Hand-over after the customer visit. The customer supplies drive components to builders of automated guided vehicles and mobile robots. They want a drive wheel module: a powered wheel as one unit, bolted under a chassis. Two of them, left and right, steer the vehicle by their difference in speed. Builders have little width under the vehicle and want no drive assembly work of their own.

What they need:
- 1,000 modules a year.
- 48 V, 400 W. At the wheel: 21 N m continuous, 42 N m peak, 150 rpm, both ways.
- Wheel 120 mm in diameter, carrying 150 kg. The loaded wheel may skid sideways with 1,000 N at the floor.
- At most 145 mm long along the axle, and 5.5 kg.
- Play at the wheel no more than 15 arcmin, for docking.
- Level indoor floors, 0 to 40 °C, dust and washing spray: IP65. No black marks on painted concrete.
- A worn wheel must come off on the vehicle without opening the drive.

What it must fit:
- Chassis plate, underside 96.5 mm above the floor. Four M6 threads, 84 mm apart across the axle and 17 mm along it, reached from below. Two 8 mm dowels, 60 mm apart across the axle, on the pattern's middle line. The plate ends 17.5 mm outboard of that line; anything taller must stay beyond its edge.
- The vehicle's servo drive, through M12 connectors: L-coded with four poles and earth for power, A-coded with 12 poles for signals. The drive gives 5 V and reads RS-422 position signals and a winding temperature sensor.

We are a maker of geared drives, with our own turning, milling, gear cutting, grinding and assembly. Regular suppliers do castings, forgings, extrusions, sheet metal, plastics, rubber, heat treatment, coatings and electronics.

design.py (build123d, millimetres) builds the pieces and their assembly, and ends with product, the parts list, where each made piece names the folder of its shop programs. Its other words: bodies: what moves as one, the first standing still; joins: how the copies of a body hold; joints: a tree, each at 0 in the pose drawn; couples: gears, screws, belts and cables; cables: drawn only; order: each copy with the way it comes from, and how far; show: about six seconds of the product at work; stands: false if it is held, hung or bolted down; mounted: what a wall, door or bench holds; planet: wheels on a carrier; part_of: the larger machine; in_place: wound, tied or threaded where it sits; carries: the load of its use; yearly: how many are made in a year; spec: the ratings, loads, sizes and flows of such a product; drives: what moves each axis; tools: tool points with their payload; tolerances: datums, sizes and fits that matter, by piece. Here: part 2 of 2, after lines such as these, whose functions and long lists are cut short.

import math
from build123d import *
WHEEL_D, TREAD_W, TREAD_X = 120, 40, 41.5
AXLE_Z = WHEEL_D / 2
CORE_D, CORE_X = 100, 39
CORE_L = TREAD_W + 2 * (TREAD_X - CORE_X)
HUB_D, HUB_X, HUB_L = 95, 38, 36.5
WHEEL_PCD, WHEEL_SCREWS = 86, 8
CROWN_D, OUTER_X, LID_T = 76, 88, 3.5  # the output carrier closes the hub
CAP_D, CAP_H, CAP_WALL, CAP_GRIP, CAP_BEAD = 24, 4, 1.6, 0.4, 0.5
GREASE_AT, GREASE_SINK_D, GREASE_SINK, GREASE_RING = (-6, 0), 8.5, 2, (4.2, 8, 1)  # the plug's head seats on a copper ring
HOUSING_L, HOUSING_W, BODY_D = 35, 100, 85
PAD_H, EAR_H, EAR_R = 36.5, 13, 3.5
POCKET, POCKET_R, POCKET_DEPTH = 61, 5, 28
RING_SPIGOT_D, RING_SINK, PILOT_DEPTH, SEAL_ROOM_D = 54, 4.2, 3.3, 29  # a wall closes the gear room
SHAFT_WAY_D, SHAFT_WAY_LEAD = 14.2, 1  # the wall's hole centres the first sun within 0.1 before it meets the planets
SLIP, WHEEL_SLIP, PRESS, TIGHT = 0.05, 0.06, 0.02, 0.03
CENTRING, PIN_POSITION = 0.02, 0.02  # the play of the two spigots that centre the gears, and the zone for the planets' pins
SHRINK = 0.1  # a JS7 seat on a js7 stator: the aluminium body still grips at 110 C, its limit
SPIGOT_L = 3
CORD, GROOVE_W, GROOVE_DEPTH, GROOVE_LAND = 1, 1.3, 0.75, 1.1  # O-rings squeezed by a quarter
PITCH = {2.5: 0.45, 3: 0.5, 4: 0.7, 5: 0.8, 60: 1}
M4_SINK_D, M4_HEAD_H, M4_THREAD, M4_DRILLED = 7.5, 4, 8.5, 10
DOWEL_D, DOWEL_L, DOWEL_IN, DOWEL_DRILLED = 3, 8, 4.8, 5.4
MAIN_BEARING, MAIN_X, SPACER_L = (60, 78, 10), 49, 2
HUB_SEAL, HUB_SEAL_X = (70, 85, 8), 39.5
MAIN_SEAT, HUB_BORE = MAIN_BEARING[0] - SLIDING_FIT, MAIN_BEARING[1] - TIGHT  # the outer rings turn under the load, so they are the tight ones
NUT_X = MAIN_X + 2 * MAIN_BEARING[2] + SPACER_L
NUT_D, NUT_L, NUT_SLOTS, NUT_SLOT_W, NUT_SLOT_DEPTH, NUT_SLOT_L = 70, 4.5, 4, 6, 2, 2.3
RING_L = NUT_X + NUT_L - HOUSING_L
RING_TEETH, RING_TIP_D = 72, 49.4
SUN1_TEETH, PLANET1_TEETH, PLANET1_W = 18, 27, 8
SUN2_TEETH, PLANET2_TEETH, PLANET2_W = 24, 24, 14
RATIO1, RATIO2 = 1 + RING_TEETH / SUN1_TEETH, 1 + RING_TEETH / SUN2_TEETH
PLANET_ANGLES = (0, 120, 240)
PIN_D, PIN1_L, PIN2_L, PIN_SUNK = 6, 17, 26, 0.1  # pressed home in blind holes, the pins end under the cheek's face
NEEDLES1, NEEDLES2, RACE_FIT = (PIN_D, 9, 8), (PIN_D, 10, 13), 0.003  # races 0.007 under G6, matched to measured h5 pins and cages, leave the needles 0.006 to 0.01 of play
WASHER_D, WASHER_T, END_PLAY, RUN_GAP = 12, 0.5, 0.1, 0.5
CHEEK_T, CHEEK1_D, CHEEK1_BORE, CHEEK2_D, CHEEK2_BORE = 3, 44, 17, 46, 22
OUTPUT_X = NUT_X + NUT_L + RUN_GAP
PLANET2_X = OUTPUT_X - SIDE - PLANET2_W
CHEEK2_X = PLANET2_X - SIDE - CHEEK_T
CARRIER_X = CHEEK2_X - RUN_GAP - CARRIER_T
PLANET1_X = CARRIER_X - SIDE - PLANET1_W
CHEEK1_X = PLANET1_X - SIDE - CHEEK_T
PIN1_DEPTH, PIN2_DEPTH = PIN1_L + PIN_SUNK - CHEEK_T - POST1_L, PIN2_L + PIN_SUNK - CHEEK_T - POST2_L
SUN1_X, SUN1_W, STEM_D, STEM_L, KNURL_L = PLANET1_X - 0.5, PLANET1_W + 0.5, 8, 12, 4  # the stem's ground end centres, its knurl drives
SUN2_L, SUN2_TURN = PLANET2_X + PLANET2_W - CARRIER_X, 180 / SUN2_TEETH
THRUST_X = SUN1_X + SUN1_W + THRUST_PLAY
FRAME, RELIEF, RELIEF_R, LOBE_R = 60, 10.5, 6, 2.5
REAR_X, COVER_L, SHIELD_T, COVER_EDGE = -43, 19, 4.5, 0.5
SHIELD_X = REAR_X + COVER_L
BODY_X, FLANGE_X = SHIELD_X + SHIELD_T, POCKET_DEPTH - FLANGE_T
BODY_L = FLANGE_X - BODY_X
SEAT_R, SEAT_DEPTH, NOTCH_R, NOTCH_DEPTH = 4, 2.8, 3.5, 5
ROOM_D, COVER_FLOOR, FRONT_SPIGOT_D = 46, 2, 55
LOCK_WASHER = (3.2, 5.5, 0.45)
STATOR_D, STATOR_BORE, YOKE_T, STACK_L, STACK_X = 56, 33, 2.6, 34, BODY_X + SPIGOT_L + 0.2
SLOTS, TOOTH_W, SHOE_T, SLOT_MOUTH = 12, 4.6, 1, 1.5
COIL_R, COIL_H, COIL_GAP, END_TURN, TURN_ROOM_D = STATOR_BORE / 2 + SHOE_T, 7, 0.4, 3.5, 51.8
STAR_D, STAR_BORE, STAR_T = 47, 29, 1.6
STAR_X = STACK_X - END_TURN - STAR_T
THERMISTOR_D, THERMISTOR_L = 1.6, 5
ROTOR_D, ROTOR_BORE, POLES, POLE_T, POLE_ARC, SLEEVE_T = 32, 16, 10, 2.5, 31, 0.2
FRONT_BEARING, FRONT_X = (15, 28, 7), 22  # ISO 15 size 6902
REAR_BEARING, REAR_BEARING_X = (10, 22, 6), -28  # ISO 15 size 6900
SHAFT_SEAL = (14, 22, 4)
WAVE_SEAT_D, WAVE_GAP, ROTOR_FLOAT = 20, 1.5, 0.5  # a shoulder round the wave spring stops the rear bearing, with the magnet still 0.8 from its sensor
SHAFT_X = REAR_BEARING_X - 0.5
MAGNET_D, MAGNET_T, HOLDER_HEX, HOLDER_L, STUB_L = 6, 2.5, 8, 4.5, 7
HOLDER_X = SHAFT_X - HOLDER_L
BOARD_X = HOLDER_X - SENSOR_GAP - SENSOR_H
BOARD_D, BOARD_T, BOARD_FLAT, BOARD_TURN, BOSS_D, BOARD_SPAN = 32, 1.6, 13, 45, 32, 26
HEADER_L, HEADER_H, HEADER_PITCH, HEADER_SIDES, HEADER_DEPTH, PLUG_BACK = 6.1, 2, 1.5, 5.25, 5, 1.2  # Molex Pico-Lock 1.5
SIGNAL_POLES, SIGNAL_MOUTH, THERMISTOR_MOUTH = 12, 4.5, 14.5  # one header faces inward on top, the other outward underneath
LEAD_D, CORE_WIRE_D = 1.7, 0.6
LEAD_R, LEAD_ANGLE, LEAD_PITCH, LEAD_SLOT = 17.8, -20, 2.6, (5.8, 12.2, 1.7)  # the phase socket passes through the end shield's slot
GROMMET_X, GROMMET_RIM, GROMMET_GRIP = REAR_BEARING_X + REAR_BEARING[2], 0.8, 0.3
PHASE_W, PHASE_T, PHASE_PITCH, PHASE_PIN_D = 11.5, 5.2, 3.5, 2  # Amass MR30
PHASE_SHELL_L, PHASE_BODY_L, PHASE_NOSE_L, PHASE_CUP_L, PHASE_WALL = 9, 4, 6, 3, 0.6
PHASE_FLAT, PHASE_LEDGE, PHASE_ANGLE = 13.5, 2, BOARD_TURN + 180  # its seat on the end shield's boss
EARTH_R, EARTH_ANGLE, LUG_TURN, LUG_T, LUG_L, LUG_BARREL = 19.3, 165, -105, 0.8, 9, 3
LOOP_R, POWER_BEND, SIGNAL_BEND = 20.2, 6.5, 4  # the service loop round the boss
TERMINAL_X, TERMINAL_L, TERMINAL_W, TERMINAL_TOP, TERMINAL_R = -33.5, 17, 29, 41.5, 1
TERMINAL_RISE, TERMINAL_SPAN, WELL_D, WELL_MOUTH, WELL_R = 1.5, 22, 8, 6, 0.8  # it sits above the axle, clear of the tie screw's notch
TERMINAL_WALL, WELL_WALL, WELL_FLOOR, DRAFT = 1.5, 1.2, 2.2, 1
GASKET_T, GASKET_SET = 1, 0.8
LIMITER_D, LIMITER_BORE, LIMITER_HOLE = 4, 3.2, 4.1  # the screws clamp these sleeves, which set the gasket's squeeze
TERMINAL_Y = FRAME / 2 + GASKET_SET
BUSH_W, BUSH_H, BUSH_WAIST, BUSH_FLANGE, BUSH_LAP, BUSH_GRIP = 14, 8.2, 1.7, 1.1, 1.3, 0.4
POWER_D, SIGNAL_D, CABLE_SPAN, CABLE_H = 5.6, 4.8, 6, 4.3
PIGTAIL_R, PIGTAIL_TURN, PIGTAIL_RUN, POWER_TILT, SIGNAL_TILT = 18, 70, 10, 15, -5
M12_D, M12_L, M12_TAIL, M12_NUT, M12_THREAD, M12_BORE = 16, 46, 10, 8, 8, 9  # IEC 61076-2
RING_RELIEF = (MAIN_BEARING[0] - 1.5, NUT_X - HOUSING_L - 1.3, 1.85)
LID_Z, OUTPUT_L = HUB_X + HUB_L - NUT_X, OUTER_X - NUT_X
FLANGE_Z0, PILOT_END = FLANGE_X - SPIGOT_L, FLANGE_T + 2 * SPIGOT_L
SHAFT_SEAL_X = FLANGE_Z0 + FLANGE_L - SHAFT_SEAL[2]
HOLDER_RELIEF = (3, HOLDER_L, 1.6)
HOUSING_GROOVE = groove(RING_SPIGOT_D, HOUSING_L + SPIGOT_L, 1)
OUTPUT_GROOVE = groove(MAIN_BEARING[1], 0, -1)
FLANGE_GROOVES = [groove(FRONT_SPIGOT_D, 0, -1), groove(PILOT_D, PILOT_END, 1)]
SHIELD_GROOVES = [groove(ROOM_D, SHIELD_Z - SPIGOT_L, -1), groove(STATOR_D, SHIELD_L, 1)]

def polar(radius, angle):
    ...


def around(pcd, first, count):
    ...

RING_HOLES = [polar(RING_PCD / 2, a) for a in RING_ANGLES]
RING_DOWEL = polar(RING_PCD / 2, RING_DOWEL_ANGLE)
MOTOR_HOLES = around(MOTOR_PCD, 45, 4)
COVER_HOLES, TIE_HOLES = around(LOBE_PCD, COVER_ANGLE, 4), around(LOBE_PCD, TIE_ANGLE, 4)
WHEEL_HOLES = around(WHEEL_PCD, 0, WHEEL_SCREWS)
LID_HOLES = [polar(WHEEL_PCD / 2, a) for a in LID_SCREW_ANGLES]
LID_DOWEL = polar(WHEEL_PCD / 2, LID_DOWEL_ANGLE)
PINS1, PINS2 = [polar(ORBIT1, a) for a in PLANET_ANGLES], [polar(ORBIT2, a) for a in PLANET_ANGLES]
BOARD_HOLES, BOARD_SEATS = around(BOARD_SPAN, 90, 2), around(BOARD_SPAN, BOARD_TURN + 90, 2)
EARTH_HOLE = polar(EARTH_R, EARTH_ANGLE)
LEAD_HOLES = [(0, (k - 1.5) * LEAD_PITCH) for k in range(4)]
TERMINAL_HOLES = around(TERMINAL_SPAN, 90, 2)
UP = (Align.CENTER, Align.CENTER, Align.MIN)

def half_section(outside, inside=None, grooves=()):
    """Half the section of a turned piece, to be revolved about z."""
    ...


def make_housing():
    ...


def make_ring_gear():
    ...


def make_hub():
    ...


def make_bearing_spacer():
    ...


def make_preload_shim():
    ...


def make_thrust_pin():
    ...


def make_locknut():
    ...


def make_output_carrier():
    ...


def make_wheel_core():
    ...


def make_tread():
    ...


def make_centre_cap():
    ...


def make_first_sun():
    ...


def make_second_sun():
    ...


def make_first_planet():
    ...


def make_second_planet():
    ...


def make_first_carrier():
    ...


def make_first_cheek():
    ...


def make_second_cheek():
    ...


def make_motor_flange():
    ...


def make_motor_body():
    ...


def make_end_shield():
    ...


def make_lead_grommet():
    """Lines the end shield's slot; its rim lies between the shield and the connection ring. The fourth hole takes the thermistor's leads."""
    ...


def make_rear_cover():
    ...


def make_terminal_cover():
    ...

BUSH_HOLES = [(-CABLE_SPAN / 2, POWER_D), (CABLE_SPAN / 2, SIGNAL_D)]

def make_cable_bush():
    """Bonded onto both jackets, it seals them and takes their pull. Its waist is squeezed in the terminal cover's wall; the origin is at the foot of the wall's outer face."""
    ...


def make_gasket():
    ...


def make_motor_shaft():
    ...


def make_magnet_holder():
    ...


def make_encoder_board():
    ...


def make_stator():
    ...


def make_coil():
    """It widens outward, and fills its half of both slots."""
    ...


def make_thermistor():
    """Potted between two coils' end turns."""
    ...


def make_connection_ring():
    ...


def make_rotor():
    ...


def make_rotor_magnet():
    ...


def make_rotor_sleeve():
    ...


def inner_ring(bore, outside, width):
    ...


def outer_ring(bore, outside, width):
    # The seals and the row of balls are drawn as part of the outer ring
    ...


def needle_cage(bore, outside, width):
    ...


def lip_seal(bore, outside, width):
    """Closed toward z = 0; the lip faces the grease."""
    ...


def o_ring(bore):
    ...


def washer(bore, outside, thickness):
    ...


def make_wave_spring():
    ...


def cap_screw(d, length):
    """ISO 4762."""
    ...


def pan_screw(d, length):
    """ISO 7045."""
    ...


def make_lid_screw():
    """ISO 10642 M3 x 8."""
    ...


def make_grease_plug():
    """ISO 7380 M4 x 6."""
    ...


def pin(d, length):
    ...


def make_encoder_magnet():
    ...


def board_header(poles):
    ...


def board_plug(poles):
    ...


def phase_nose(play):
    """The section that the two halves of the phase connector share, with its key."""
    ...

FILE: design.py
def phase_body(length):
    """From the mating face at z = 0 to three solder cups."""
    with BuildPart(mode=Mode.PRIVATE) as body:
        with BuildSketch():
            RectangleRounded(PHASE_W, PHASE_T, 1.5)
        extrude(amount=abs(length), dir=(0, 0, length))
        with Locations((0, 0, length)), GridLocations(PHASE_PITCH, 1, 3, 1):
            Cylinder(1.2, 2 * PHASE_CUP_L)
    return body.part


def make_phase_socket():
    shell, nose = phase_body(PHASE_SHELL_L), phase_nose(0)
    with BuildPart() as socket:
        add(shell)
        extrude(nose, amount=PHASE_NOSE_L + 0.1, dir=(0, 0, 1), mode=Mode.SUBTRACT)
        with Locations((0, 0, 1)), GridLocations(PHASE_PITCH, 1, 3, 1):
            Cylinder((PHASE_PIN_D + TIGHT) / 2, PHASE_NOSE_L, align=UP)  # split pins, drawn solid
    return socket.part


def make_phase_plug():
    body, nose = phase_body(-PHASE_BODY_L), phase_nose(0.1)
    with BuildPart() as plug:
        add(body)
        extrude(nose, amount=PHASE_NOSE_L, dir=(0, 0, 1))
        with GridLocations(PHASE_PITCH, 1, 3, 1):
            Cylinder(PHASE_PIN_D / 2, PHASE_NOSE_L, align=UP, mode=Mode.SUBTRACT)
    return plug.part


def make_earth_lug():
    """DIN 46234 3-1; its barrel points to +x."""
    with BuildPart() as lug:
        with BuildSketch():
            Circle(3)
            Rectangle(LUG_L, LUG_BARREL - 1, align=(Align.MIN, Align.CENTER))
            Circle(1.6, mode=Mode.SUBTRACT)
        extrude(amount=LUG_T)
        with BuildSketch(Plane.YZ.offset(LUG_L)):
            with Locations((0, LUG_BARREL / 2 + 0.1)):
                Circle(LUG_BARREL / 2)
        extrude(amount=-LUG_L / 2)
    return lug.part


def m12_plug(cable_d, pin_d, rings):
    """From the cable's end along +z: bend relief, body, coupling nut, thread. rings: (pin circle, count)."""
    nut_z = M12_L - M12_THREAD - M12_NUT
    section = half_section([(cable_d + 3, M12_TAIL, 1), (M12_D - 1, nut_z - 1, (3, 0.5)), (11, nut_z, 0), (M12_D, nut_z + M12_NUT, 0.6), (12, M12_L, 0.6)],
                           [(0, M12_L - M12_THREAD, 0), (M12_BORE, M12_L, 0.3)])
    with BuildPart() as plug:
        revolve(section, Axis.Z)
        with BuildSketch(Plane.XY.offset(M12_L - M12_THREAD)):
            with Locations(*[p for pcd, count in rings for p in around(pcd, 180 / count, count)]):
                Circle(pin_d / 2)
            with Locations((M12_BORE / 2, 0)):
                Circle(0.8)  # key
        extrude(amount=M12_THREAD - 1.5)
    return plug.part


# ---- Places
def at(x, point=(0, 0), turn=0):
    """On the axle or beside it, with the piece's z toward the wheel."""
    return Plane((x, point[0], AXLE_Z + point[1]), x_dir=(0, 1, 0), z_dir=(1, 0, 0)).location * Rot(0, 0, turn)


def back(x, point=(0, 0), turn=0):
    """The same, with the piece's z toward the motor's tail."""
    return at(x, point, turn) * Rot(180, 0, 0)


def beside(y, x=TERMINAL_X, height=0):
    """On the motor's terminal side, with the piece's z away from the axle; height counts from the terminal cover's middle."""
    return Plane((x, y, AXLE_Z + TERMINAL_RISE + height), x_dir=(1, 0, 0), z_dir=(0, 1, 0)).location


def in_groove(x, cut):
    return at(x + cut[1] + cut[2] / 2) * o_ring(cut[0])


def pigtail_end(y, tilt):
    """Where a cable from the bush's hole at y has made its bend; z points on along the cable."""
    return BUSH_PLACE * Location((BUSH_FLANGE, y, CABLE_H), (tilt, 0, 0)) * Location((0, 0, PIGTAIL_R), (0, -PIGTAIL_TURN, 0)) * Location((0, 0, -PIGTAIL_R), (0, 90, 0))


GROMMET_PLACE = back(GROMMET_X, polar(LEAD_R, LEAD_ANGLE), LEAD_ANGLE)
SIGNAL_PLACE = back(BOARD_X - BOARD_T, turn=BOARD_TURN) * Location((SIGNAL_MOUTH, 0, 0), (0, 0, 180))
THERMISTOR_PLACE = at(BOARD_X, polar(THERMISTOR_MOUTH, BOARD_TURN), BOARD_TURN)
PHASE_PLACE = at(SHIELD_X - SPIGOT_L - PHASE_LEDGE - PHASE_W / 2, turn=PHASE_ANGLE) * Plane((PHASE_FLAT + PHASE_T / 2, (PHASE_BODY_L - PHASE_SHELL_L) / 2, 0), x_dir=(0, 0, -1), z_dir=(0, 1, 0)).location
LUG_PLACE = back(SHIELD_X - SPIGOT_L, EARTH_HOLE, EARTH_ANGLE + LUG_TURN)
BUSH_PLACE = beside(TERMINAL_Y, TERMINAL_X + TERMINAL_L / 2)
POWER_END, SIGNAL_END = pigtail_end(BUSH_HOLES[0][0], POWER_TILT), pigtail_end(BUSH_HOLES[1][0], SIGNAL_TILT)


if __name__ == "__main__":
    first_planet, second_planet, coil, rotor_magnet = make_first_planet(), make_second_planet(), make_coil(), make_rotor_magnet()
    thrust_washer, lock_washer = washer(PIN_D + 0.1, WASHER_D, WASHER_T), washer(*LOCK_WASHER)
    main_inner, main_outer, dowel = inner_ring(*MAIN_BEARING), outer_ring(*MAIN_BEARING), pin(DOWEL_D, DOWEL_L)
    main_places = [at(MAIN_X), at(MAIN_X + MAIN_BEARING[2] + SPACER_L)]
    assembly = Compound(children=[
        at(0) * make_housing(),  # Housing-1
        at(HOUSING_L) * make_ring_gear(),  # Ring gear-1
        at(HOUSING_L - DOWEL_IN, RING_DOWEL) * dowel,  # Dowel-1
        *[back(POCKET_DEPTH + RING_SINK, p) * cap_screw(4, 10) for p in RING_HOLES],  # Ring screw
        in_groove(0, HOUSING_GROOVE),  # Spigot O-ring-1
        at(HUB_X) * make_hub(),  # Hub-1
        at(HUB_SEAL_X) * lip_seal(*HUB_SEAL),  # Hub seal-1
        *[place * main_inner for place in main_places],  # Main bearing inner
        *[place * main_outer for place in main_places],  # Main bearing outer
        at(MAIN_X + MAIN_BEARING[2]) * make_bearing_spacer(),  # Bearing spacer-1
        at(MAIN_X + MAIN_BEARING[2]) * make_preload_shim(),  # Preload shim-1
        at(NUT_X) * make_locknut(),  # Locknut-1
        at(NUT_X) * make_output_carrier(),  # Output carrier-1
        in_groove(NUT_X, OUTPUT_GROOVE),  # Hub O-ring-1
        at(HUB_X + HUB_L - DOWEL_IN, LID_DOWEL) * dowel,  # Dowel-2
        *[at(NUT_X + LID_Z + LID_T - 0.04, p) * make_lid_screw() for p in LID_HOLES],  # Carrier screw
        at(OUTER_X - CAP_H - GREASE_SINK, GREASE_AT) * washer(*GREASE_RING),  # Sealing ring-1
        at(OUTER_X - CAP_H - GREASE_SINK + GREASE_RING[2], GREASE_AT) * make_grease_plug(),  # Grease plug-1
        at(OUTER_X - CAP_H) * make_centre_cap(),  # Centre cap-1
        at(CORE_X) * make_wheel_core(),  # Wheel core-1
        at(TREAD_X) * make_tread(),  # Tread-1
        *[at(CORE_X + CORE_L - M4_HEAD_H, p) * cap_screw(4, 12) for p in WHEEL_HOLES],  # Wheel screw
        *[at(CHEEK2_X + PIN_SUNK, p) * pin(PIN_D, PIN2_L) for p in PINS2],  # Second pin
        *[at(PLANET2_X, p, a) * second_planet for p, a in zip(PINS2, PLANET_ANGLES)],  # Second planet
        *[at(PLANET2_X + (PLANET2_W - NEEDLES2[2]) / 2, p) * needle_cage(*NEEDLES2) for p in PINS2],  # Second needle cage
        at(CHEEK2_X) * make_second_cheek(),  # Second cheek-1
        at(CARRIER_X) * make_first_carrier(),  # First carrier-1
        at(CARRIER_X, turn=SUN2_TURN) * make_second_sun(),  # Second sun-1
        at(THRUST_X) * make_thrust_pin(),  # Thrust pin-1
        *[at(CHEEK1_X + PIN_SUNK, p) * pin(PIN_D, PIN1_L) for p in PINS1],  # First pin
        *[at(PLANET1_X, p, a) * first_planet for p, a in zip(PINS1, PLANET_ANGLES)],  # First planet
        *[at(PLANET1_X, p) * needle_cage(*NEEDLES1) for p in PINS1],  # First needle cage
        at(CHEEK1_X) * make_first_cheek(),  # First cheek-1
        *[at(x, p) * thrust_washer for x in (CHEEK1_X + CHEEK_T, CARRIER_X - WASHER_T) for p in PINS1],  # Thrust washer
        *[at(x, p) * thrust_washer for x in (CHEEK2_X + CHEEK_T, OUTPUT_X - WASHER_T) for p in PINS2],  # Thrust washer
        at(FLANGE_Z0) * make_motor_flange(),  # Motor flange-1
        *[back(FLANGE_X, p) * cap_screw(5, 12) for p in MOTOR_HOLES],  # Motor screw
        in_groove(FLANGE_Z0, FLANGE_GROOVES[0]),  # Flange O-ring-1
        in_groove(FLANGE_Z0, FLANGE_GROOVES[1]),  # Pilot O-ring-1
        at(SHAFT_SEAL_X) * lip_seal(*SHAFT_SEAL),  # Shaft seal-1
        at(BODY_X) * make_motor_body(),  # Motor body-1
        at(STACK_X) * make_stator(),  # Stator-1
        *[at(STACK_X, turn=k * 360 / SLOTS) * coil for k in range(SLOTS)],  # Coil
        at(STAR_X) * make_connection_ring(),  # Connection ring-1
        at(STAR_X + STAR_T + THERMISTOR_D / 2, turn=-180 / SLOTS) * Location((COIL_R, 0, 0), (0, 90, 0)) * make_thermistor(),  # Thermistor-1
        at(SHAFT_X) * make_motor_shaft(),  # Motor shaft-1
        at(STACK_X) * make_rotor(),  # Rotor-1
        *[at(STACK_X, turn=k * 360 / POLES) * rotor_magnet for k in range(POLES)],  # Rotor magnet
        at(STACK_X) * make_rotor_sleeve(),  # Rotor sleeve-1
        at(SUN1_X - STEM_L) * make_first_sun(),  # First sun-1
        at(FRONT_X) * inner_ring(*FRONT_BEARING),  # Front bearing inner-1
        at(FRONT_X) * outer_ring(*FRONT_BEARING),  # Front bearing outer-1
        at(REAR_BEARING_X) * inner_ring(*REAR_BEARING),  # Rear bearing inner-1
        at(REAR_BEARING_X) * outer_ring(*REAR_BEARING),  # Rear bearing outer-1
        at(REAR_BEARING_X - WAVE_GAP) * make_wave_spring(),  # Wave spring-1
        at(BOARD_X) * make_end_shield(),  # End shield-1
        GROMMET_PLACE * make_lead_grommet(),  # Lead grommet-1
        in_groove(BOARD_X, SHIELD_GROOVES[0]),  # Cover O-ring-1
        in_groove(BOARD_X, SHIELD_GROOVES[1]),  # Shield O-ring-1
        *[back(SHIELD_X, p) * lock_washer for p in TIE_HOLES],  # Lock washer
        *[back(SHIELD_X - LOCK_WASHER[2], p) * cap_screw(3, 50) for p in TIE_HOLES],  # Tie screw
        at(HOLDER_X) * make_magnet_holder(),  # Magnet holder-1
        at(HOLDER_X) * make_encoder_magnet(),  # Encoder magnet-1
        back(BOARD_X, turn=BOARD_TURN) * make_encoder_board(),  # Encoder board-1
        SIGNAL_PLACE * board_header(SIGNAL_POLES),  # Encoder header-1
        SIGNAL_PLACE * board_plug(SIGNAL_POLES),  # Encoder plug-1
        THERMISTOR_PLACE * board_header(2),  # Thermistor header-1
        THERMISTOR_PLACE * board_plug(2),  # Thermistor plug-1
        *[back(BOARD_X - BOARD_T, p) * pan_screw(2.5, 6) for p in BOARD_SEATS],  # Board screw
        PHASE_PLACE * make_phase_socket(),  # Phase socket-1
        PHASE_PLACE * make_phase_plug(),  # Phase plug-1
        LUG_PLACE * make_earth_lug(),  # Earth lug-1
        LUG_PLACE * Pos(0, 0, LUG_T) * lock_washer,  # Lock washer
        LUG_PLACE * Pos(0, 0, LUG_T + LOCK_WASHER[2]) * pan_screw(3, 6),  # Earth screw-1
        at(REAR_X) * make_rear_cover(),  # Rear cover-1
        *[back(REAR_X + SEAT_DEPTH, p) * lock_washer for p in COVER_HOLES],  # Lock washer
        *[back(REAR_X + SEAT_DEPTH - LOCK_WASHER[2], p) * pan_screw(3, 25) for p in COVER_HOLES],  # Cover screw
        beside(FRAME / 2) * make_gasket(),  # Gasket-1
        beside(TERMINAL_Y) * make_terminal_cover(),  # Terminal cover-1
        BUSH_PLACE * make_cable_bush(),  # Cable bush-1
        POWER_END * Pos(0, 0, PIGTAIL_RUN) * m12_plug(POWER_D, 1.5, [(5.6, 5)]),  # Power plug-1
        SIGNAL_END * Pos(0, 0, PIGTAIL_RUN) * m12_plug(SIGNAL_D, 0.6, [(2.2, 3), (5.8, 9)]),  # Signal plug-1
        *[beside(FRAME / 2, height=h) * washer(LIMITER_BORE, LIMITER_D, GASKET_SET + WELL_FLOOR) for _, h in TERMINAL_HOLES],  # Limiter
        *[beside(TERMINAL_Y + WELL_FLOOR, height=h) * pan_screw(3, 8) for _, h in TERMINAL_HOLES],  # Terminal screw
    ])


def copies(name, last, first=1):
    return [f"{name}-{k}" for k in range(first, last + 1)]


def made(name, material, finish, **more):
    return {name: {"folder": name.lower().replace(" ", "_"), "material": material, "finish": finish, **more}}


def bought(name, what, finish=None, material=None, grams=None):
    given = {"finish": finish, "material": material, "grams": grams}
    return {name: {"bought": what, **{key: value for key, value in given.items() if value}}}


def thread(male, d, start, end):
    return [{"male": male, "d": d, "pitch": PITCH[d], "from": [0, 0, start], "to": [0, 0, end]}]


def pin_holes(pins, z):
    return [{"at": [x, y, z], "position": PIN_POSITION} for x, y in pins]


def sized(d, z, size):
    return {"at": [0, 0, z], "d": d, "size": size}


def put(what, way=None, travel=40):
    return {"put": [what] if isinstance(what, str) else what, **({"from": way, "travel": travel} if way else {})}


def turned(place, way):
    """A direction of a piece, in the product's frame."""
    return (place * Pos(way)).position - place.position


def plug_in(plug, place, stroke):
    """Down beside its socket from the motor's tail, then home."""
    return {"put": [plug], "path": [list(turned(place, stroke)), [-20, 0, 0]]}


def hinge(name, on, point=(0, 0), x=0):
    return {"name": name, "type": "hinge", "on": on, "moves": name, "at": [x, point[0], AXLE_Z + point[1]], "axis": [1, 0, 0]}


def stage(number, last):
    """Washers, needle cages and planets go on the pins from the motor's side, and the cheek is pressed down onto its posts."""
    return [put(copies(f"{number} pin", 3), MOTOR_SIDE), put(copies("Thrust washer", last, last - 2), MOTOR_SIDE), put(copies(f"{number} needle cage", 3), MOTOR_SIDE),
            put(copies(f"{number} planet", 3), MOTOR_SIDE), put(copies("Thrust washer", last - 3, last - 5), MOTOR_SIDE), put(f"{number} cheek-1", MOTOR_SIDE)]


WHEEL_SIDE, MOTOR_SIDE, TERMINAL_SIDE = [1, 0, 0], [-1, 0, 0], [0, 1, 0]
STEEL, GEAR_STEEL, TOUGH_STEEL, ALLOY = "steel C45", "case-hardening steel 16MnCr5", "alloy steel 42CrMo4", "aluminium 6061-T6"
DARK = "#4a4a4c paint"
STATOR = f"frameless servo motor stator {STATOR_D} x {STACK_L}, outside ground to js7, 12 slots, class F with NTC thermistor, 48 V 400 W 11.2 A, 1.28 N m at 3000 rpm, 3.8 N m peak"
ROTOR = f"frameless servo motor rotor {ROTOR_D} x {STACK_L}, 10 poles"
MAIN = "ball bearing 6812-2RS C3 60x78x10"  # C3 keeps play in the tight hub, for the shim to take up
FRONT, REAR = "ball bearing 6902-2Z C3 15x28x7", "ball bearing 6900-2Z C3 10x22x6"  # greased for life; C3 keeps its play on the tight journals
WOUND = ["Stator-1", *copies("Coil", SLOTS), "Connection ring-1", "Thermistor-1"]
MAGNETISED = ["Rotor-1", *copies("Rotor magnet", POLES), "Rotor sleeve-1"]
LOCKED = [(copies("Ring screw", 8), "Ring gear-1"), (copies("Wheel screw", WHEEL_SCREWS), "Hub-1"), (copies("Motor screw", 4), "Housing-1"),
          (copies("Cover screw", 4) + copies("Board screw", 2), "End shield-1"), (copies("Terminal screw", 2), "Rear cover-1"),
          (["Locknut-1"], "Ring gear-1"), (["Magnet holder-1"], "Motor shaft-1"), (["Grease plug-1"], "Output carrier-1")]

# ---- Cable ways
BUSH_INSIDE = -BUSH_WAIST - BUSH_FLANGE


def on(place, point, way):
    """A point of a cable and its direction, both in a piece's coordinates."""
    return ["frame", list((place * Pos(point)).position), list(turned(place, way))]


def circling(x, radius, angle, way=1):
    return on(at(x, turn=angle), (radius, 0, 0), (0, way, 0))


def cable(d, colour, *through):
    return {"d": d, "finish": f"{colour} plastic", "through": list(through)}


def pigtail(hole, end):
    y, d = hole
    return cable(d, "black", *(on(BUSH_PLACE, (x, y, CABLE_H), (1, 0, 0)) for x in (BUSH_INSIDE, BUSH_FLANGE)), *(on(end, (0, 0, z), (0, 0, 1)) for z in (0, PIGTAIL_RUN)))


def into_loop(hole, drop, bend, up, out):
    """A core's way from its jacket through the window and onto the service loop, and the x at which it then lies; up and out are its place in the bundle."""
    y, x = hole[0] - out, BUSH_PLACE.position.X + BUSH_INSIDE - drop - up
    angle = math.degrees(math.asin((TERMINAL_RISE - hole[0] + bend) / (LOOP_R + bend)))
    heights = (CABLE_H - drop, polar(LOOP_R + bend, angle)[0] - TERMINAL_Y)
    return x, [on(BUSH_PLACE, (BUSH_INSIDE, y, CABLE_H + up), (-1, 0, 0)), *(on(BUSH_PLACE, (BUSH_INSIDE - drop - up, y, z), (0, 0, -1)) for z in heights), circling(x, LOOP_R + out, angle)]


def power_core(up, out, colour, *end):
    x, way = into_loop(BUSH_HOLES[0], POWER_BEND, POWER_BEND, up * LEAD_D / 2, out * LEAD_D / 2)
    return cable(LEAD_D, colour, *way, circling(x, LOOP_R + out * LEAD_D / 2, 70), *end)


def phase_cup(k, z):
    return (PHASE_PLACE * Pos(k * PHASE_PITCH, 0, z)).position.X, on(PHASE_PLACE, (k * PHASE_PITCH, 0, z), (0, 0, -math.copysign(1, z)))


def phase_core(k, up, out, colour):
    x, cup = phase_cup(k, -PHASE_BODY_L - PHASE_CUP_L)
    return power_core(up, out, colour, circling((2 * x + phase_cup(0, 1)[0]) / 3, LOOP_R + out * LEAD_D / 2, 135), circling(x - 0.4, LOOP_R, PHASE_ANGLE - 58), cup)


def from_stator(y):
    return [on(GROMMET_PLACE, (0, y, GROMMET_X - face), (0, 0, 1)) for face in (STAR_X, SHIELD_X - SPIGOT_L)]


def phase_lead(k, colour):
    x, cup = phase_cup(k, PHASE_SHELL_L + PHASE_CUP_L)
    y = -k * LEAD_PITCH + LEAD_PITCH / 2
    rise = max(SHIELD_X - SPIGOT_L - x, POWER_BEND - 0.5)
    return cable(LEAD_D, colour, *from_stator(y), circling(SHIELD_X - SPIGOT_L - rise, LOOP_R - 1, LEAD_ANGLE - math.degrees((y + rise) / LEAD_R), -1), circling(x, LOOP_R, PHASE_ANGLE - 305, -1), cup)


def thermistor_lead(k):
    x = BOARD_X + HEADER_H / 2
    return cable(CORE_WIRE_D, "white", *from_stator(LEAD_HOLES[0][1] + k * CORE_WIRE_D / 2), circling(x + 1 - k * CORE_WIRE_D / 2, LEAD_R, LEAD_ANGLE + 30),
                 circling(x - k * CORE_WIRE_D / 2, LEAD_R, BOARD_TURN - 7 + 2.5 * k), on(THERMISTOR_PLACE, (PLUG_BACK, k * HEADER_PITCH / 2, HEADER_H / 2), (-1, 0, 0)))


def signal_core(pole, colour):
    """Round the service loop in a bundle of three by four, then in over the board to the plug's one row."""
    column, row = divmod(pole, 3)
    up, out = (row - 1) * CORE_WIRE_D, (1.5 - column) * CORE_WIRE_D
    x, way = into_loop(BUSH_HOLES[1], 9, SIGNAL_BEND, up, out)
    high = REAR_X + COVER_FLOOR + 1 - up
    over = BOARD_X - BOARD_T - high
    return cable(CORE_WIRE_D, colour, *way, *(circling(level, LOOP_R + out, angle) for level, angle in ((x, 45), ((x + high) / 2, 80), (high, 115), (high, 145))),
                 on(SIGNAL_PLACE, (14 + out, 4, over), (0, -1, 0)), on(SIGNAL_PLACE, (10, -out, over), (-1, 0, 0)),
                 on(SIGNAL_PLACE, (PLUG_BACK, (pole - (SIGNAL_POLES - 1) / 2) * HEADER_PITCH, HEADER_H / 2), (-1, 0, 0)))


product = {
    "name": "Differential drive wheel module, 48 V 400 W, 20:1",
    "yearly": 1000,
    "pieces": {
        **made("Housing", STEEL, "zinc steel"),
        **made("Ring gear", TOUGH_STEEL, "zinc steel", threads=thread(True, 60, RING_RELIEF[1] + RING_RELIEF[2], RING_L)),
        **made("Hub", STEEL, "zinc steel"),
        **made("Bearing spacer", STEEL, "steel"),  # ground to suit, so that the output carrier just clamps the outer rings
        **made("Preload shim", STEEL, "steel"),  # ground shorter than the spacer by the measured play of its two bearings; drawn equal
        **made("Locknut", STEEL, "blackened steel", threads=thread(False, 60, 0, NUT_L)),
        **made("Output carrier", TOUGH_STEEL, "zinc steel"),
        **made("Wheel core", STEEL, "zinc steel"),
        **made("Tread", "TPU", "#b07d42 plastic"),
        **made("Centre cap", "TPE", "black rubber"),
        **made("First sun", GEAR_STEEL, "steel"),
        **made("Second sun", GEAR_STEEL, "steel"),
        **made("First planet", GEAR_STEEL, "steel"),
        **made("Second planet", GEAR_STEEL, "steel"),
        **made("First carrier", TOUGH_STEEL, "steel"),
        **made("First cheek", TOUGH_STEEL, "steel"),
        **made("Second cheek", TOUGH_STEEL, "steel"),
        **made("Thrust pin", "phosphor bronze", "bronze"),
        **made("Motor flange", ALLOY, DARK),
        **made("Motor body", "aluminium 6063-T6", DARK),
        **made("End shield", ALLOY, DARK),
        **made("Rear cover", ALLOY, "aluminium"),
        **made("Terminal cover", "PBT-GF30 V0", "#4c4d50 plastic"),
        **made("Gasket", "rubber NBR", "black rubber"),
        **made("Motor shaft", TOUGH_STEEL, "steel", threads=thread(False, 4, 0, M4_THREAD)),
        **made("Magnet holder", "brass C360", "brass", threads=thread(True, 4, HOLDER_L + HOLDER_RELIEF[2], HOLDER_L + STUB_L)),
        **made("Encoder board", "FR4", "green plastic"),
        **made("Lead grommet", "silicone", "black rubber"),
        **made("Cable bush", "silicone", "black rubber"),
        # Stator, coils, thermistor and connection ring come as one potted unit, and rotor, magnets and sleeve as another.
        **bought("Stator", STATOR, "steel", "electrical steel M270-35A", 250),
        **bought("Coil", STATOR, "copper", "copper", 10.5),
        **bought("Connection ring", STATOR, "green plastic", "FR4", 4),
        **bought("Thermistor", STATOR, "black plastic", "glass", 0.1),
        **bought("Rotor", ROTOR, "steel", "electrical steel M270-35A", 94),
        **bought("Rotor magnet", ROTOR, "nickel", "NdFeB", 5),
        **bought("Rotor sleeve", ROTOR, "steel", "stainless steel 304", 5),
        **bought("Main bearing inner", MAIN, "steel", "bearing steel 100Cr6", 36),
        **bought("Main bearing outer", MAIN, "steel", "bearing steel 100Cr6", 70),
        **bought("Front bearing inner", FRONT, "steel", "bearing steel 100Cr6"),
        **bought("Front bearing outer", FRONT, "steel", "bearing steel 100Cr6"),
        **bought("Rear bearing inner", REAR, "steel", "bearing steel 100Cr6"),
        **bought("Rear bearing outer", REAR, "steel", "bearing steel 100Cr6"),
        **bought("First needle cage", "needle roller bearing cage K6x9x8", "steel", "bearing steel 100Cr6", 0.8),
        **bought("Second needle cage", "needle roller bearing cage K6x10x13", "steel", "bearing steel 100Cr6", 1.9),
        **bought("First pin", f"hardened ground needle roller DIN 5402 {PIN_D}x{PIN1_L}, h5, 60 HRC", "steel", "bearing steel 100Cr6", 3.7),
        **bought("Second pin", f"hardened ground needle roller DIN 5402 {PIN_D}x{PIN2_L}, h5, 60 HRC", "steel", "bearing steel 100Cr6", 5.7),
        **bought("Thrust washer", "hardened shim washer DIN 988 6x12x0.5", "steel", "spring steel", 0.3),
        **bought("Wave spring", "wave spring washer for a 20 mm bore, 2.5 free, 30 N at 1.5", "steel", "spring steel", 0.3),
        **bought("Lock washer", "serrated safety washer M3, 3.2x5.5x0.45", "blackened steel", "spring steel", 0.05),
        **bought("Sealing ring", "sealing washer DIN 7603 A 4x8x1", "copper", "copper", 0.3),
        **bought("Hub seal", "radial shaft seal DIN 3760 70x85x8 NBR", "black rubber", "rubber NBR", 25),
        **bought("Shaft seal", "radial shaft seal DIN 3760 14x22x4 FKM", "black rubber", "rubber FKM", 2),
        **bought("Spigot O-ring", f"ORING {HOUSING_GROOVE[0]:g}x{CORD}"),
        **bought("Hub O-ring", f"ORING {OUTPUT_GROOVE[0]:g}x{CORD}"),
        **bought("Flange O-ring", f"ORING {FLANGE_GROOVES[0][0]:g}x{CORD}"),
        **bought("Pilot O-ring", f"ORING {FLANGE_GROOVES[1][0]:g}x{CORD}"),
        **bought("Shield O-ring", f"ORING {SHIELD_GROOVES[1][0]:g}x{CORD}"),
        **bought("Cover O-ring", f"ORING {SHIELD_GROOVES[0][0]:g}x{CORD}"),
        **bought("Encoder magnet", f"MAGNET {MAGNET_D}x{MAGNET_T}"),  # magnetised across its diameter
        **bought("Encoder header", "Molex Pico-Lock header 504050-1291, 12 poles, 150 C", "black plastic", "PPS-GF40", 0.4),
        **bought("Encoder plug", "Molex Pico-Lock plug 504051-1201, 12 poles, keyed, 150 C", "black plastic", "PPS-GF40", 0.2),
        **bought("Thermistor header", "Molex Pico-Lock header 504050-0291, 2 poles, 150 C", "black plastic", "PPS-GF40", 0.1),
        **bought("Thermistor plug", "Molex Pico-Lock plug 504051-0201, 2 poles, keyed, 150 C", "black plastic", "PPS-GF40", 0.1),
        **bought("Phase socket", "Amass MR30-M connector, 3 poles, keyed, 15 A (30 A peak), 120 C", "yellow plastic", "PA6", 1),
        **bought("Phase plug", "Amass MR30-FB connector, 3 poles, keyed, 15 A (30 A peak), 120 C", "yellow plastic", "PA6", 1.2),
        **bought("Earth lug", "ring terminal DIN 46234 3-1", "steel", "copper", 0.5),
        **bought("Power plug", "M12 cable plug IEC 61076-2-111, L-coded, 4 poles and earth, 63 V 16 A, IP67", "black plastic", "PBT-GF30 V0", 20),
        **bought("Signal plug", "M12 cable plug IEC 61076-2-101, A-coded, 12 poles, screened, IP67", "black plastic", "PBT-GF30 V0", 20),
        **bought("Limiter", "compression limiter for M3, 3.2x4x3", "brass", "brass C360", 0.1),
        **bought("Dowel", f"ISO2338 {DOWEL_D}x{DOWEL_L}"),
        **bought("Ring screw", "ISO4762 M4x10"),
        **bought("Wheel screw", "ISO4762 M4x12"),
        **bought("Carrier screw", "ISO10642 M3x8"),
        **bought("Grease plug", "ISO7380 M4x6"),
        **bought("Motor screw", "ISO4762 M5x12", "blackened steel"),
        **bought("Tie screw", "ISO4762 M3x50", "blackened steel"),
        **bought("Board screw", "ISO7045 M2.5x6"),
        **bought("Earth screw", "ISO7045 M3x6"),
        **bought("Cover screw", "ISO7045 M3x25"),
        **bought("Terminal screw", "ISO7045 M3x8"),
    },

    "bodies": {
        "frame": ["Housing-1"],
        "wheel": ["Hub-1", "Hub seal-1", *copies("Main bearing outer", 2), "Bearing spacer-1", "Output carrier-1", "Hub O-ring-1", "Dowel-2", *copies("Carrier screw", 2),
                  "Grease plug-1", "Sealing ring-1", "Centre cap-1", "Wheel core-1", "Tread-1", *copies("Wheel screw", WHEEL_SCREWS), *copies("Second pin", 3), "Second cheek-1", *copies("Thrust washer", 12, 7)],
        "carrier": ["First carrier-1", "Second sun-1", "Thrust pin-1", *copies("First pin", 3), "First cheek-1", *copies("Thrust washer", 6)],
        "rotor": ["Motor shaft-1", *MAGNETISED, "First sun-1", "Front bearing inner-1", "Rear bearing inner-1", "Magnet holder-1", "Encoder magnet-1"],
        **{f"{n.lower()} planet {k}": [f"{n} planet-{k}", f"{n} needle cage-{k}"] for n in ("First", "Second") for k in (1, 2, 3)},
    },
    "joins": [
        ["Tread-1", "Wheel core-1", "overmould"], ["Centre cap-1", "Output carrier-1", "snap"],
        ["Dowel-1", "Housing-1", "press"], ["Dowel-2", "Hub-1", "press"], ["Hub seal-1", "Hub-1", "press"],
        *[[ring, "Hub-1", "press"] for ring in copies("Main bearing outer", 2)],
        *[[p, holder, "press"] for p in copies("Second pin", 3) for holder in ("Output carrier-1", "Second cheek-1")],
        *[[p, holder, "press"] for p in copies("First pin", 3) for holder in ("First carrier-1", "First cheek-1")],
        ["Second sun-1", "First carrier-1", "press"], ["Thrust pin-1", "Second sun-1", "glue"],  # retaining compound
        ["First sun-1", "Motor shaft-1", "press"], ["Rotor-1", "Motor shaft-1", "press"],
        ["Front bearing inner-1", "Motor shaft-1", "press"], ["Rear bearing inner-1", "Motor shaft-1", "press"],
        ["Stator-1", "Motor body-1", "press"],  # shrunk in, with the body at 150 C
        ["Lead grommet-1", "End shield-1", "press"], ["Shaft seal-1", "Motor flange-1", "press"],
        ["Encoder magnet-1", "Magnet holder-1", "glue"], ["Encoder header-1", "Encoder board-1", "solder"], ["Thermistor header-1", "Encoder board-1", "solder"],
        ["Encoder plug-1", "Encoder header-1", "snap"], ["Thermistor plug-1", "Thermistor header-1", "snap"],
        ["Phase socket-1", "End shield-1", "glue"], ["Phase plug-1", "Phase socket-1", "press"],
        *[[screw, seat, "glue"] for screws, seat in LOCKED for screw in screws],  # threadlocker of medium strength, which a key undoes
    ],
    "joints": [
        hinge("wheel", "frame", x=MAIN_X + MAIN_BEARING[2]), hinge("carrier", "frame", x=CARRIER_X), hinge("rotor", "frame", x=FRONT_X),
        *[hinge(f"second planet {k}", "wheel", p, PLANET2_X + PLANET2_W / 2) for k, p in enumerate(PINS2, 1)],
        *[hinge(f"first planet {k}", "carrier", p, PLANET1_X + PLANET1_W / 2) for k, p in enumerate(PINS1, 1)],
    ],
    "couples": [
        *[{"follows": f"second planet {k}", "drive": "wheel", "ratio": -RING_TEETH / PLANET2_TEETH, "between": [f"Second planet-{k}", "Ring gear-1"], "planet": True} for k in (1, 2, 3)],
        {"follows": "carrier", "drive": "wheel", "ratio": RATIO2, "between": ["Second sun-1", "Second planet-1"], "planet": True},
        *[{"follows": f"first planet {k}", "drive": "carrier", "ratio": -RING_TEETH / PLANET1_TEETH, "between": [f"First planet-{k}", "Ring gear-1"], "planet": True} for k in (1, 2, 3)],
        {"follows": "rotor", "drive": "carrier", "ratio": RATIO1, "between": ["First sun-1", "First planet-1"], "planet": True},
    ],
    "tolerances": {
        "Housing": {"features": [sized(RING_SPIGOT_D - CENTRING, HOUSING_L + SPIGOT_L - GROOVE_LAND / 2, "js7"), sized(SHAFT_WAY_D, HOUSING_L + SPIGOT_L - 1, "H9")]},
        "Output carrier": {"features": [*(sized(HUB_BORE - CENTRING, z, "js7") for z in (GROOVE_LAND / 2, LID_Z - GROOVE_LAND / 2)), *pin_holes(PINS2, OUTPUT_X - NUT_X + PIN2_DEPTH / 2)]},
        "Second cheek": {"features": pin_holes(PINS2, CHEEK_T / 2)},
        "First carrier": {"features": pin_holes(PINS1, PIN1_DEPTH / 2)},
        "First cheek": {"features": pin_holes(PINS1, CHEEK_T / 2)},
        "First planet": {"features": [sized(NEEDLES1[1] + RACE_FIT, PLANET1_W / 2, "JS6")]},
        "Second planet": {"features": [sized(NEEDLES2[1] + RACE_FIT, PLANET2_W / 2, "JS6")]},
        "Motor body": {"features": [sized(STATOR_D - SHRINK, BODY_L / 2, "JS7")]},
        "together": [["First carrier", "First cheek"], ["Output carrier", "Second cheek"]],  # each cheek is clamped on its carrier, reamed through both and marked
    },
    "drives": [{"joint": "wheel", "by": ["Stator-1", "Rotor-1"], "rated": 21, "peak": 42, "speed": 900}],
    # Rails, both from the vehicle's servo drive; the vehicle's fuse and stop button cut that drive's 48 V.
    #   Phases U, V, W: 48 V, 11.2 A rated, 21 A at the wheel's peak torque (the motor bears 30): power plug, silicone cable of 4 x 1 mm2 FEP cores,
    #     phase plug and socket, three leads to the stator's connection ring. The fourth core earths the frame at the lug.
    #   5 V, 150 mA with the pairs terminated: signal plug, screened silicone cable of six pairs, encoder plug, board. It returns A, B, index and PWM angle
    #     as four RS-422 pairs, and the winding's thermistor on the last pair. The screen ends on the signal plug's shell, and is earthed at the drive.
    # Both cables come with the bush bonded on and all plugs fitted. The inner plugs and the lug go in through the rear cover's window; the cores' loop,
    # 60 to 110 mm long, lets the cover lie beside the motor while they are plugged or pulled. Inside, the stator's leads end in the phase socket and the thermistor plug.
    # The drive limits the motor to 2.4 N m, which gives the wheel its 42, and lowers the current from 130 C at the thermistor.
    # The module has no brake and no fan: a stop brakes by the drive before the 48 V is cut, and the manual demands a spring-applied brake on every vehicle. Nothing electric turns.
    "cables": [
        pigtail(BUSH_HOLES[0], POWER_END), pigtail(BUSH_HOLES[1], SIGNAL_END),
        phase_core(-1, -1, 1, "red"), phase_core(0, 1, -1, "yellow"), phase_core(1, 1, 1, "blue"),
        power_core(-1, -1, "green", on(LUG_PLACE, (LUG_L, 0, LUG_BARREL / 2), (-1, 0, 0))),
        phase_lead(-1, "red"), phase_lead(0, "yellow"), phase_lead(1, "blue"), thermistor_lead(-1), thermistor_lead(1),
        *[signal_core(pole, colour) for pole, colour in enumerate([*["white", "grey"] * 5, "black", "red"])],
    ],
    "order": [
        put("Housing-1"), put("Dowel-1", WHEEL_SIDE), put("Spigot O-ring-1", WHEEL_SIDE), put("Ring gear-1", WHEEL_SIDE), put(copies("Ring screw", 8), MOTOR_SIDE, 50),
        {"group": "hub", "steps": [
            put("Hub-1"), put("Hub seal-1", MOTOR_SIDE), put(["Main bearing inner-1", "Main bearing outer-1"], WHEEL_SIDE), put("Bearing spacer-1", WHEEL_SIDE), put("Preload shim-1", WHEEL_SIDE),
            put(["Main bearing inner-2", "Main bearing outer-2"], WHEEL_SIDE), put("Dowel-2", WHEEL_SIDE)]},
        put("@hub", WHEEL_SIDE, 45), put("Locknut-1", WHEEL_SIDE),
        {"group": "first stage", "steps": [put("Second sun-1"), put("Thrust pin-1", WHEEL_SIDE), put("First carrier-1", MOTOR_SIDE), *stage("First", 6)]},
        put("@first stage", WHEEL_SIDE, 45),
        {"group": "second stage", "steps": [put("Output carrier-1"), *stage("Second", 12), put("Hub O-ring-1", MOTOR_SIDE)]},
        put("@second stage", WHEEL_SIDE), put(copies("Carrier screw", 2), WHEEL_SIDE), put("Sealing ring-1", WHEEL_SIDE), put("Grease plug-1", WHEEL_SIDE),  # the gears are greased for life through its hole
        {"group": "rotor", "steps": [
            put("Motor shaft-1"), put(MAGNETISED, MOTOR_SIDE, 50), put(["Front bearing inner-1", "Front bearing outer-1"], WHEEL_SIDE),
            put(["Rear bearing inner-1", "Rear bearing outer-1"], MOTOR_SIDE)]},
        {"group": "stator", "steps": [put("Motor body-1"), put(WOUND, MOTOR_SIDE, 50), put("Lead grommet-1", MOTOR_SIDE)]},  # the grommet goes on the leads before their plugs
        {"group": "shield", "steps": [put("End shield-1"), put("Shield O-ring-1", WHEEL_SIDE), put("Cover O-ring-1", MOTOR_SIDE), put("Wave spring-1", WHEEL_SIDE)]},
        {"group": "encoder", "steps": [put("Encoder board-1"), put("Encoder header-1", MOTOR_SIDE), put("Thermistor header-1", WHEEL_SIDE)]},
        {"group": "holder", "steps": [put("Magnet holder-1"), put("Encoder magnet-1", MOTOR_SIDE)]},
        {"group": "terminal", "steps": [put("Terminal cover-1"), put("Cable bush-1", [0, -1, 0])]},
        {"group": "cover", "steps": [
            put("Rear cover-1"), put("Gasket-1", TERMINAL_SIDE), put("@terminal", TERMINAL_SIDE), put(copies("Limiter", 2), TERMINAL_SIDE), put(copies("Terminal screw", 2), TERMINAL_SIDE),
            put(["Power plug-1", "Signal plug-1"], TERMINAL_SIDE)]},
        {"group": "motor", "steps": [
            put("Motor flange-1"), put("Flange O-ring-1", MOTOR_SIDE), put("Pilot O-ring-1", WHEEL_SIDE), put("@rotor", MOTOR_SIDE),
            put("Shaft seal-1", WHEEL_SIDE), put("First sun-1", WHEEL_SIDE),  # the lip passes only the smooth nose; the sun is pressed with the shaft's tail on the anvil
            put("@stator", MOTOR_SIDE, 60), put("@shield", MOTOR_SIDE), put(copies("Lock washer", 4), MOTOR_SIDE), put(copies("Tie screw", 4), MOTOR_SIDE, 65),
            put("Phase socket-1", MOTOR_SIDE), put("@holder", MOTOR_SIDE), put("@encoder", MOTOR_SIDE), put(copies("Board screw", 2), MOTOR_SIDE),
            put("Thermistor plug-1", list(turned(THERMISTOR_PLACE, (1, 0, 0))), 20),
            put("Earth lug-1", MOTOR_SIDE), put("Lock washer-5", MOTOR_SIDE), put("Earth screw-1", MOTOR_SIDE),
            plug_in("Phase plug-1", PHASE_PLACE, (0, 0, -PHASE_NOSE_L - 0.5)), plug_in("Encoder plug-1", SIGNAL_PLACE, (HEADER_DEPTH + 0.5, 0, 0)),
            put("@cover", MOTOR_SIDE), put(copies("Lock washer", 9, 6), MOTOR_SIDE), put(copies("Cover screw", 4), MOTOR_SIDE)]},
        put("@motor", MOTOR_SIDE, 55), put(copies("Motor screw", 4), MOTOR_SIDE, 80),
        {"group": "wheel", "steps": [put("Wheel core-1"), {"put": ["Tread-1"], "in_place": "poured"}]},  # injected round the core in its mould
        put("@wheel", WHEEL_SIDE, 55), put(copies("Wheel screw", WHEEL_SCREWS), WHEEL_SIDE), put("Centre cap-1", WHEEL_SIDE),
    ],
    "tools": [{"on": "Housing-1", "at": [HOUSING_L / 2, 0, AXLE_Z + PAD_H], "payload_kg": 150}],  # the share of the vehicle that stands on the pads
    "show": [{"move": {"wheel": 90}, "seconds": 1.5}, {"move": {"wheel": 720}, "seconds": 2.5, "steady": True}, {"move": {"wheel": 0}, "seconds": 2.5}],
    "stands": False,
    "mounted": ["Housing-1"],  # under the chassis, by the vehicle's four M6 screws and two dowels
    "part_of": "automated guided vehicle",
    "carries": [{"on": ["Tread-1"], "newtons": 1470, "way": [0, 0, 1]}],
    "spec": {"size": [OUTER_X - REAR_X, None, WHEEL_D], "grams": 5000, "volts": 48, "watts": 400, "ip": 65, "loads": [
        {"joint": "wheel", "newton_metres": 42},
        {"on": "Tread-1", "newtons": 1000, "way": WHEEL_SIDE, "at": [TREAD_X + TREAD_W / 2, 0, 0]}]},  # the loaded tread skids sideways
}
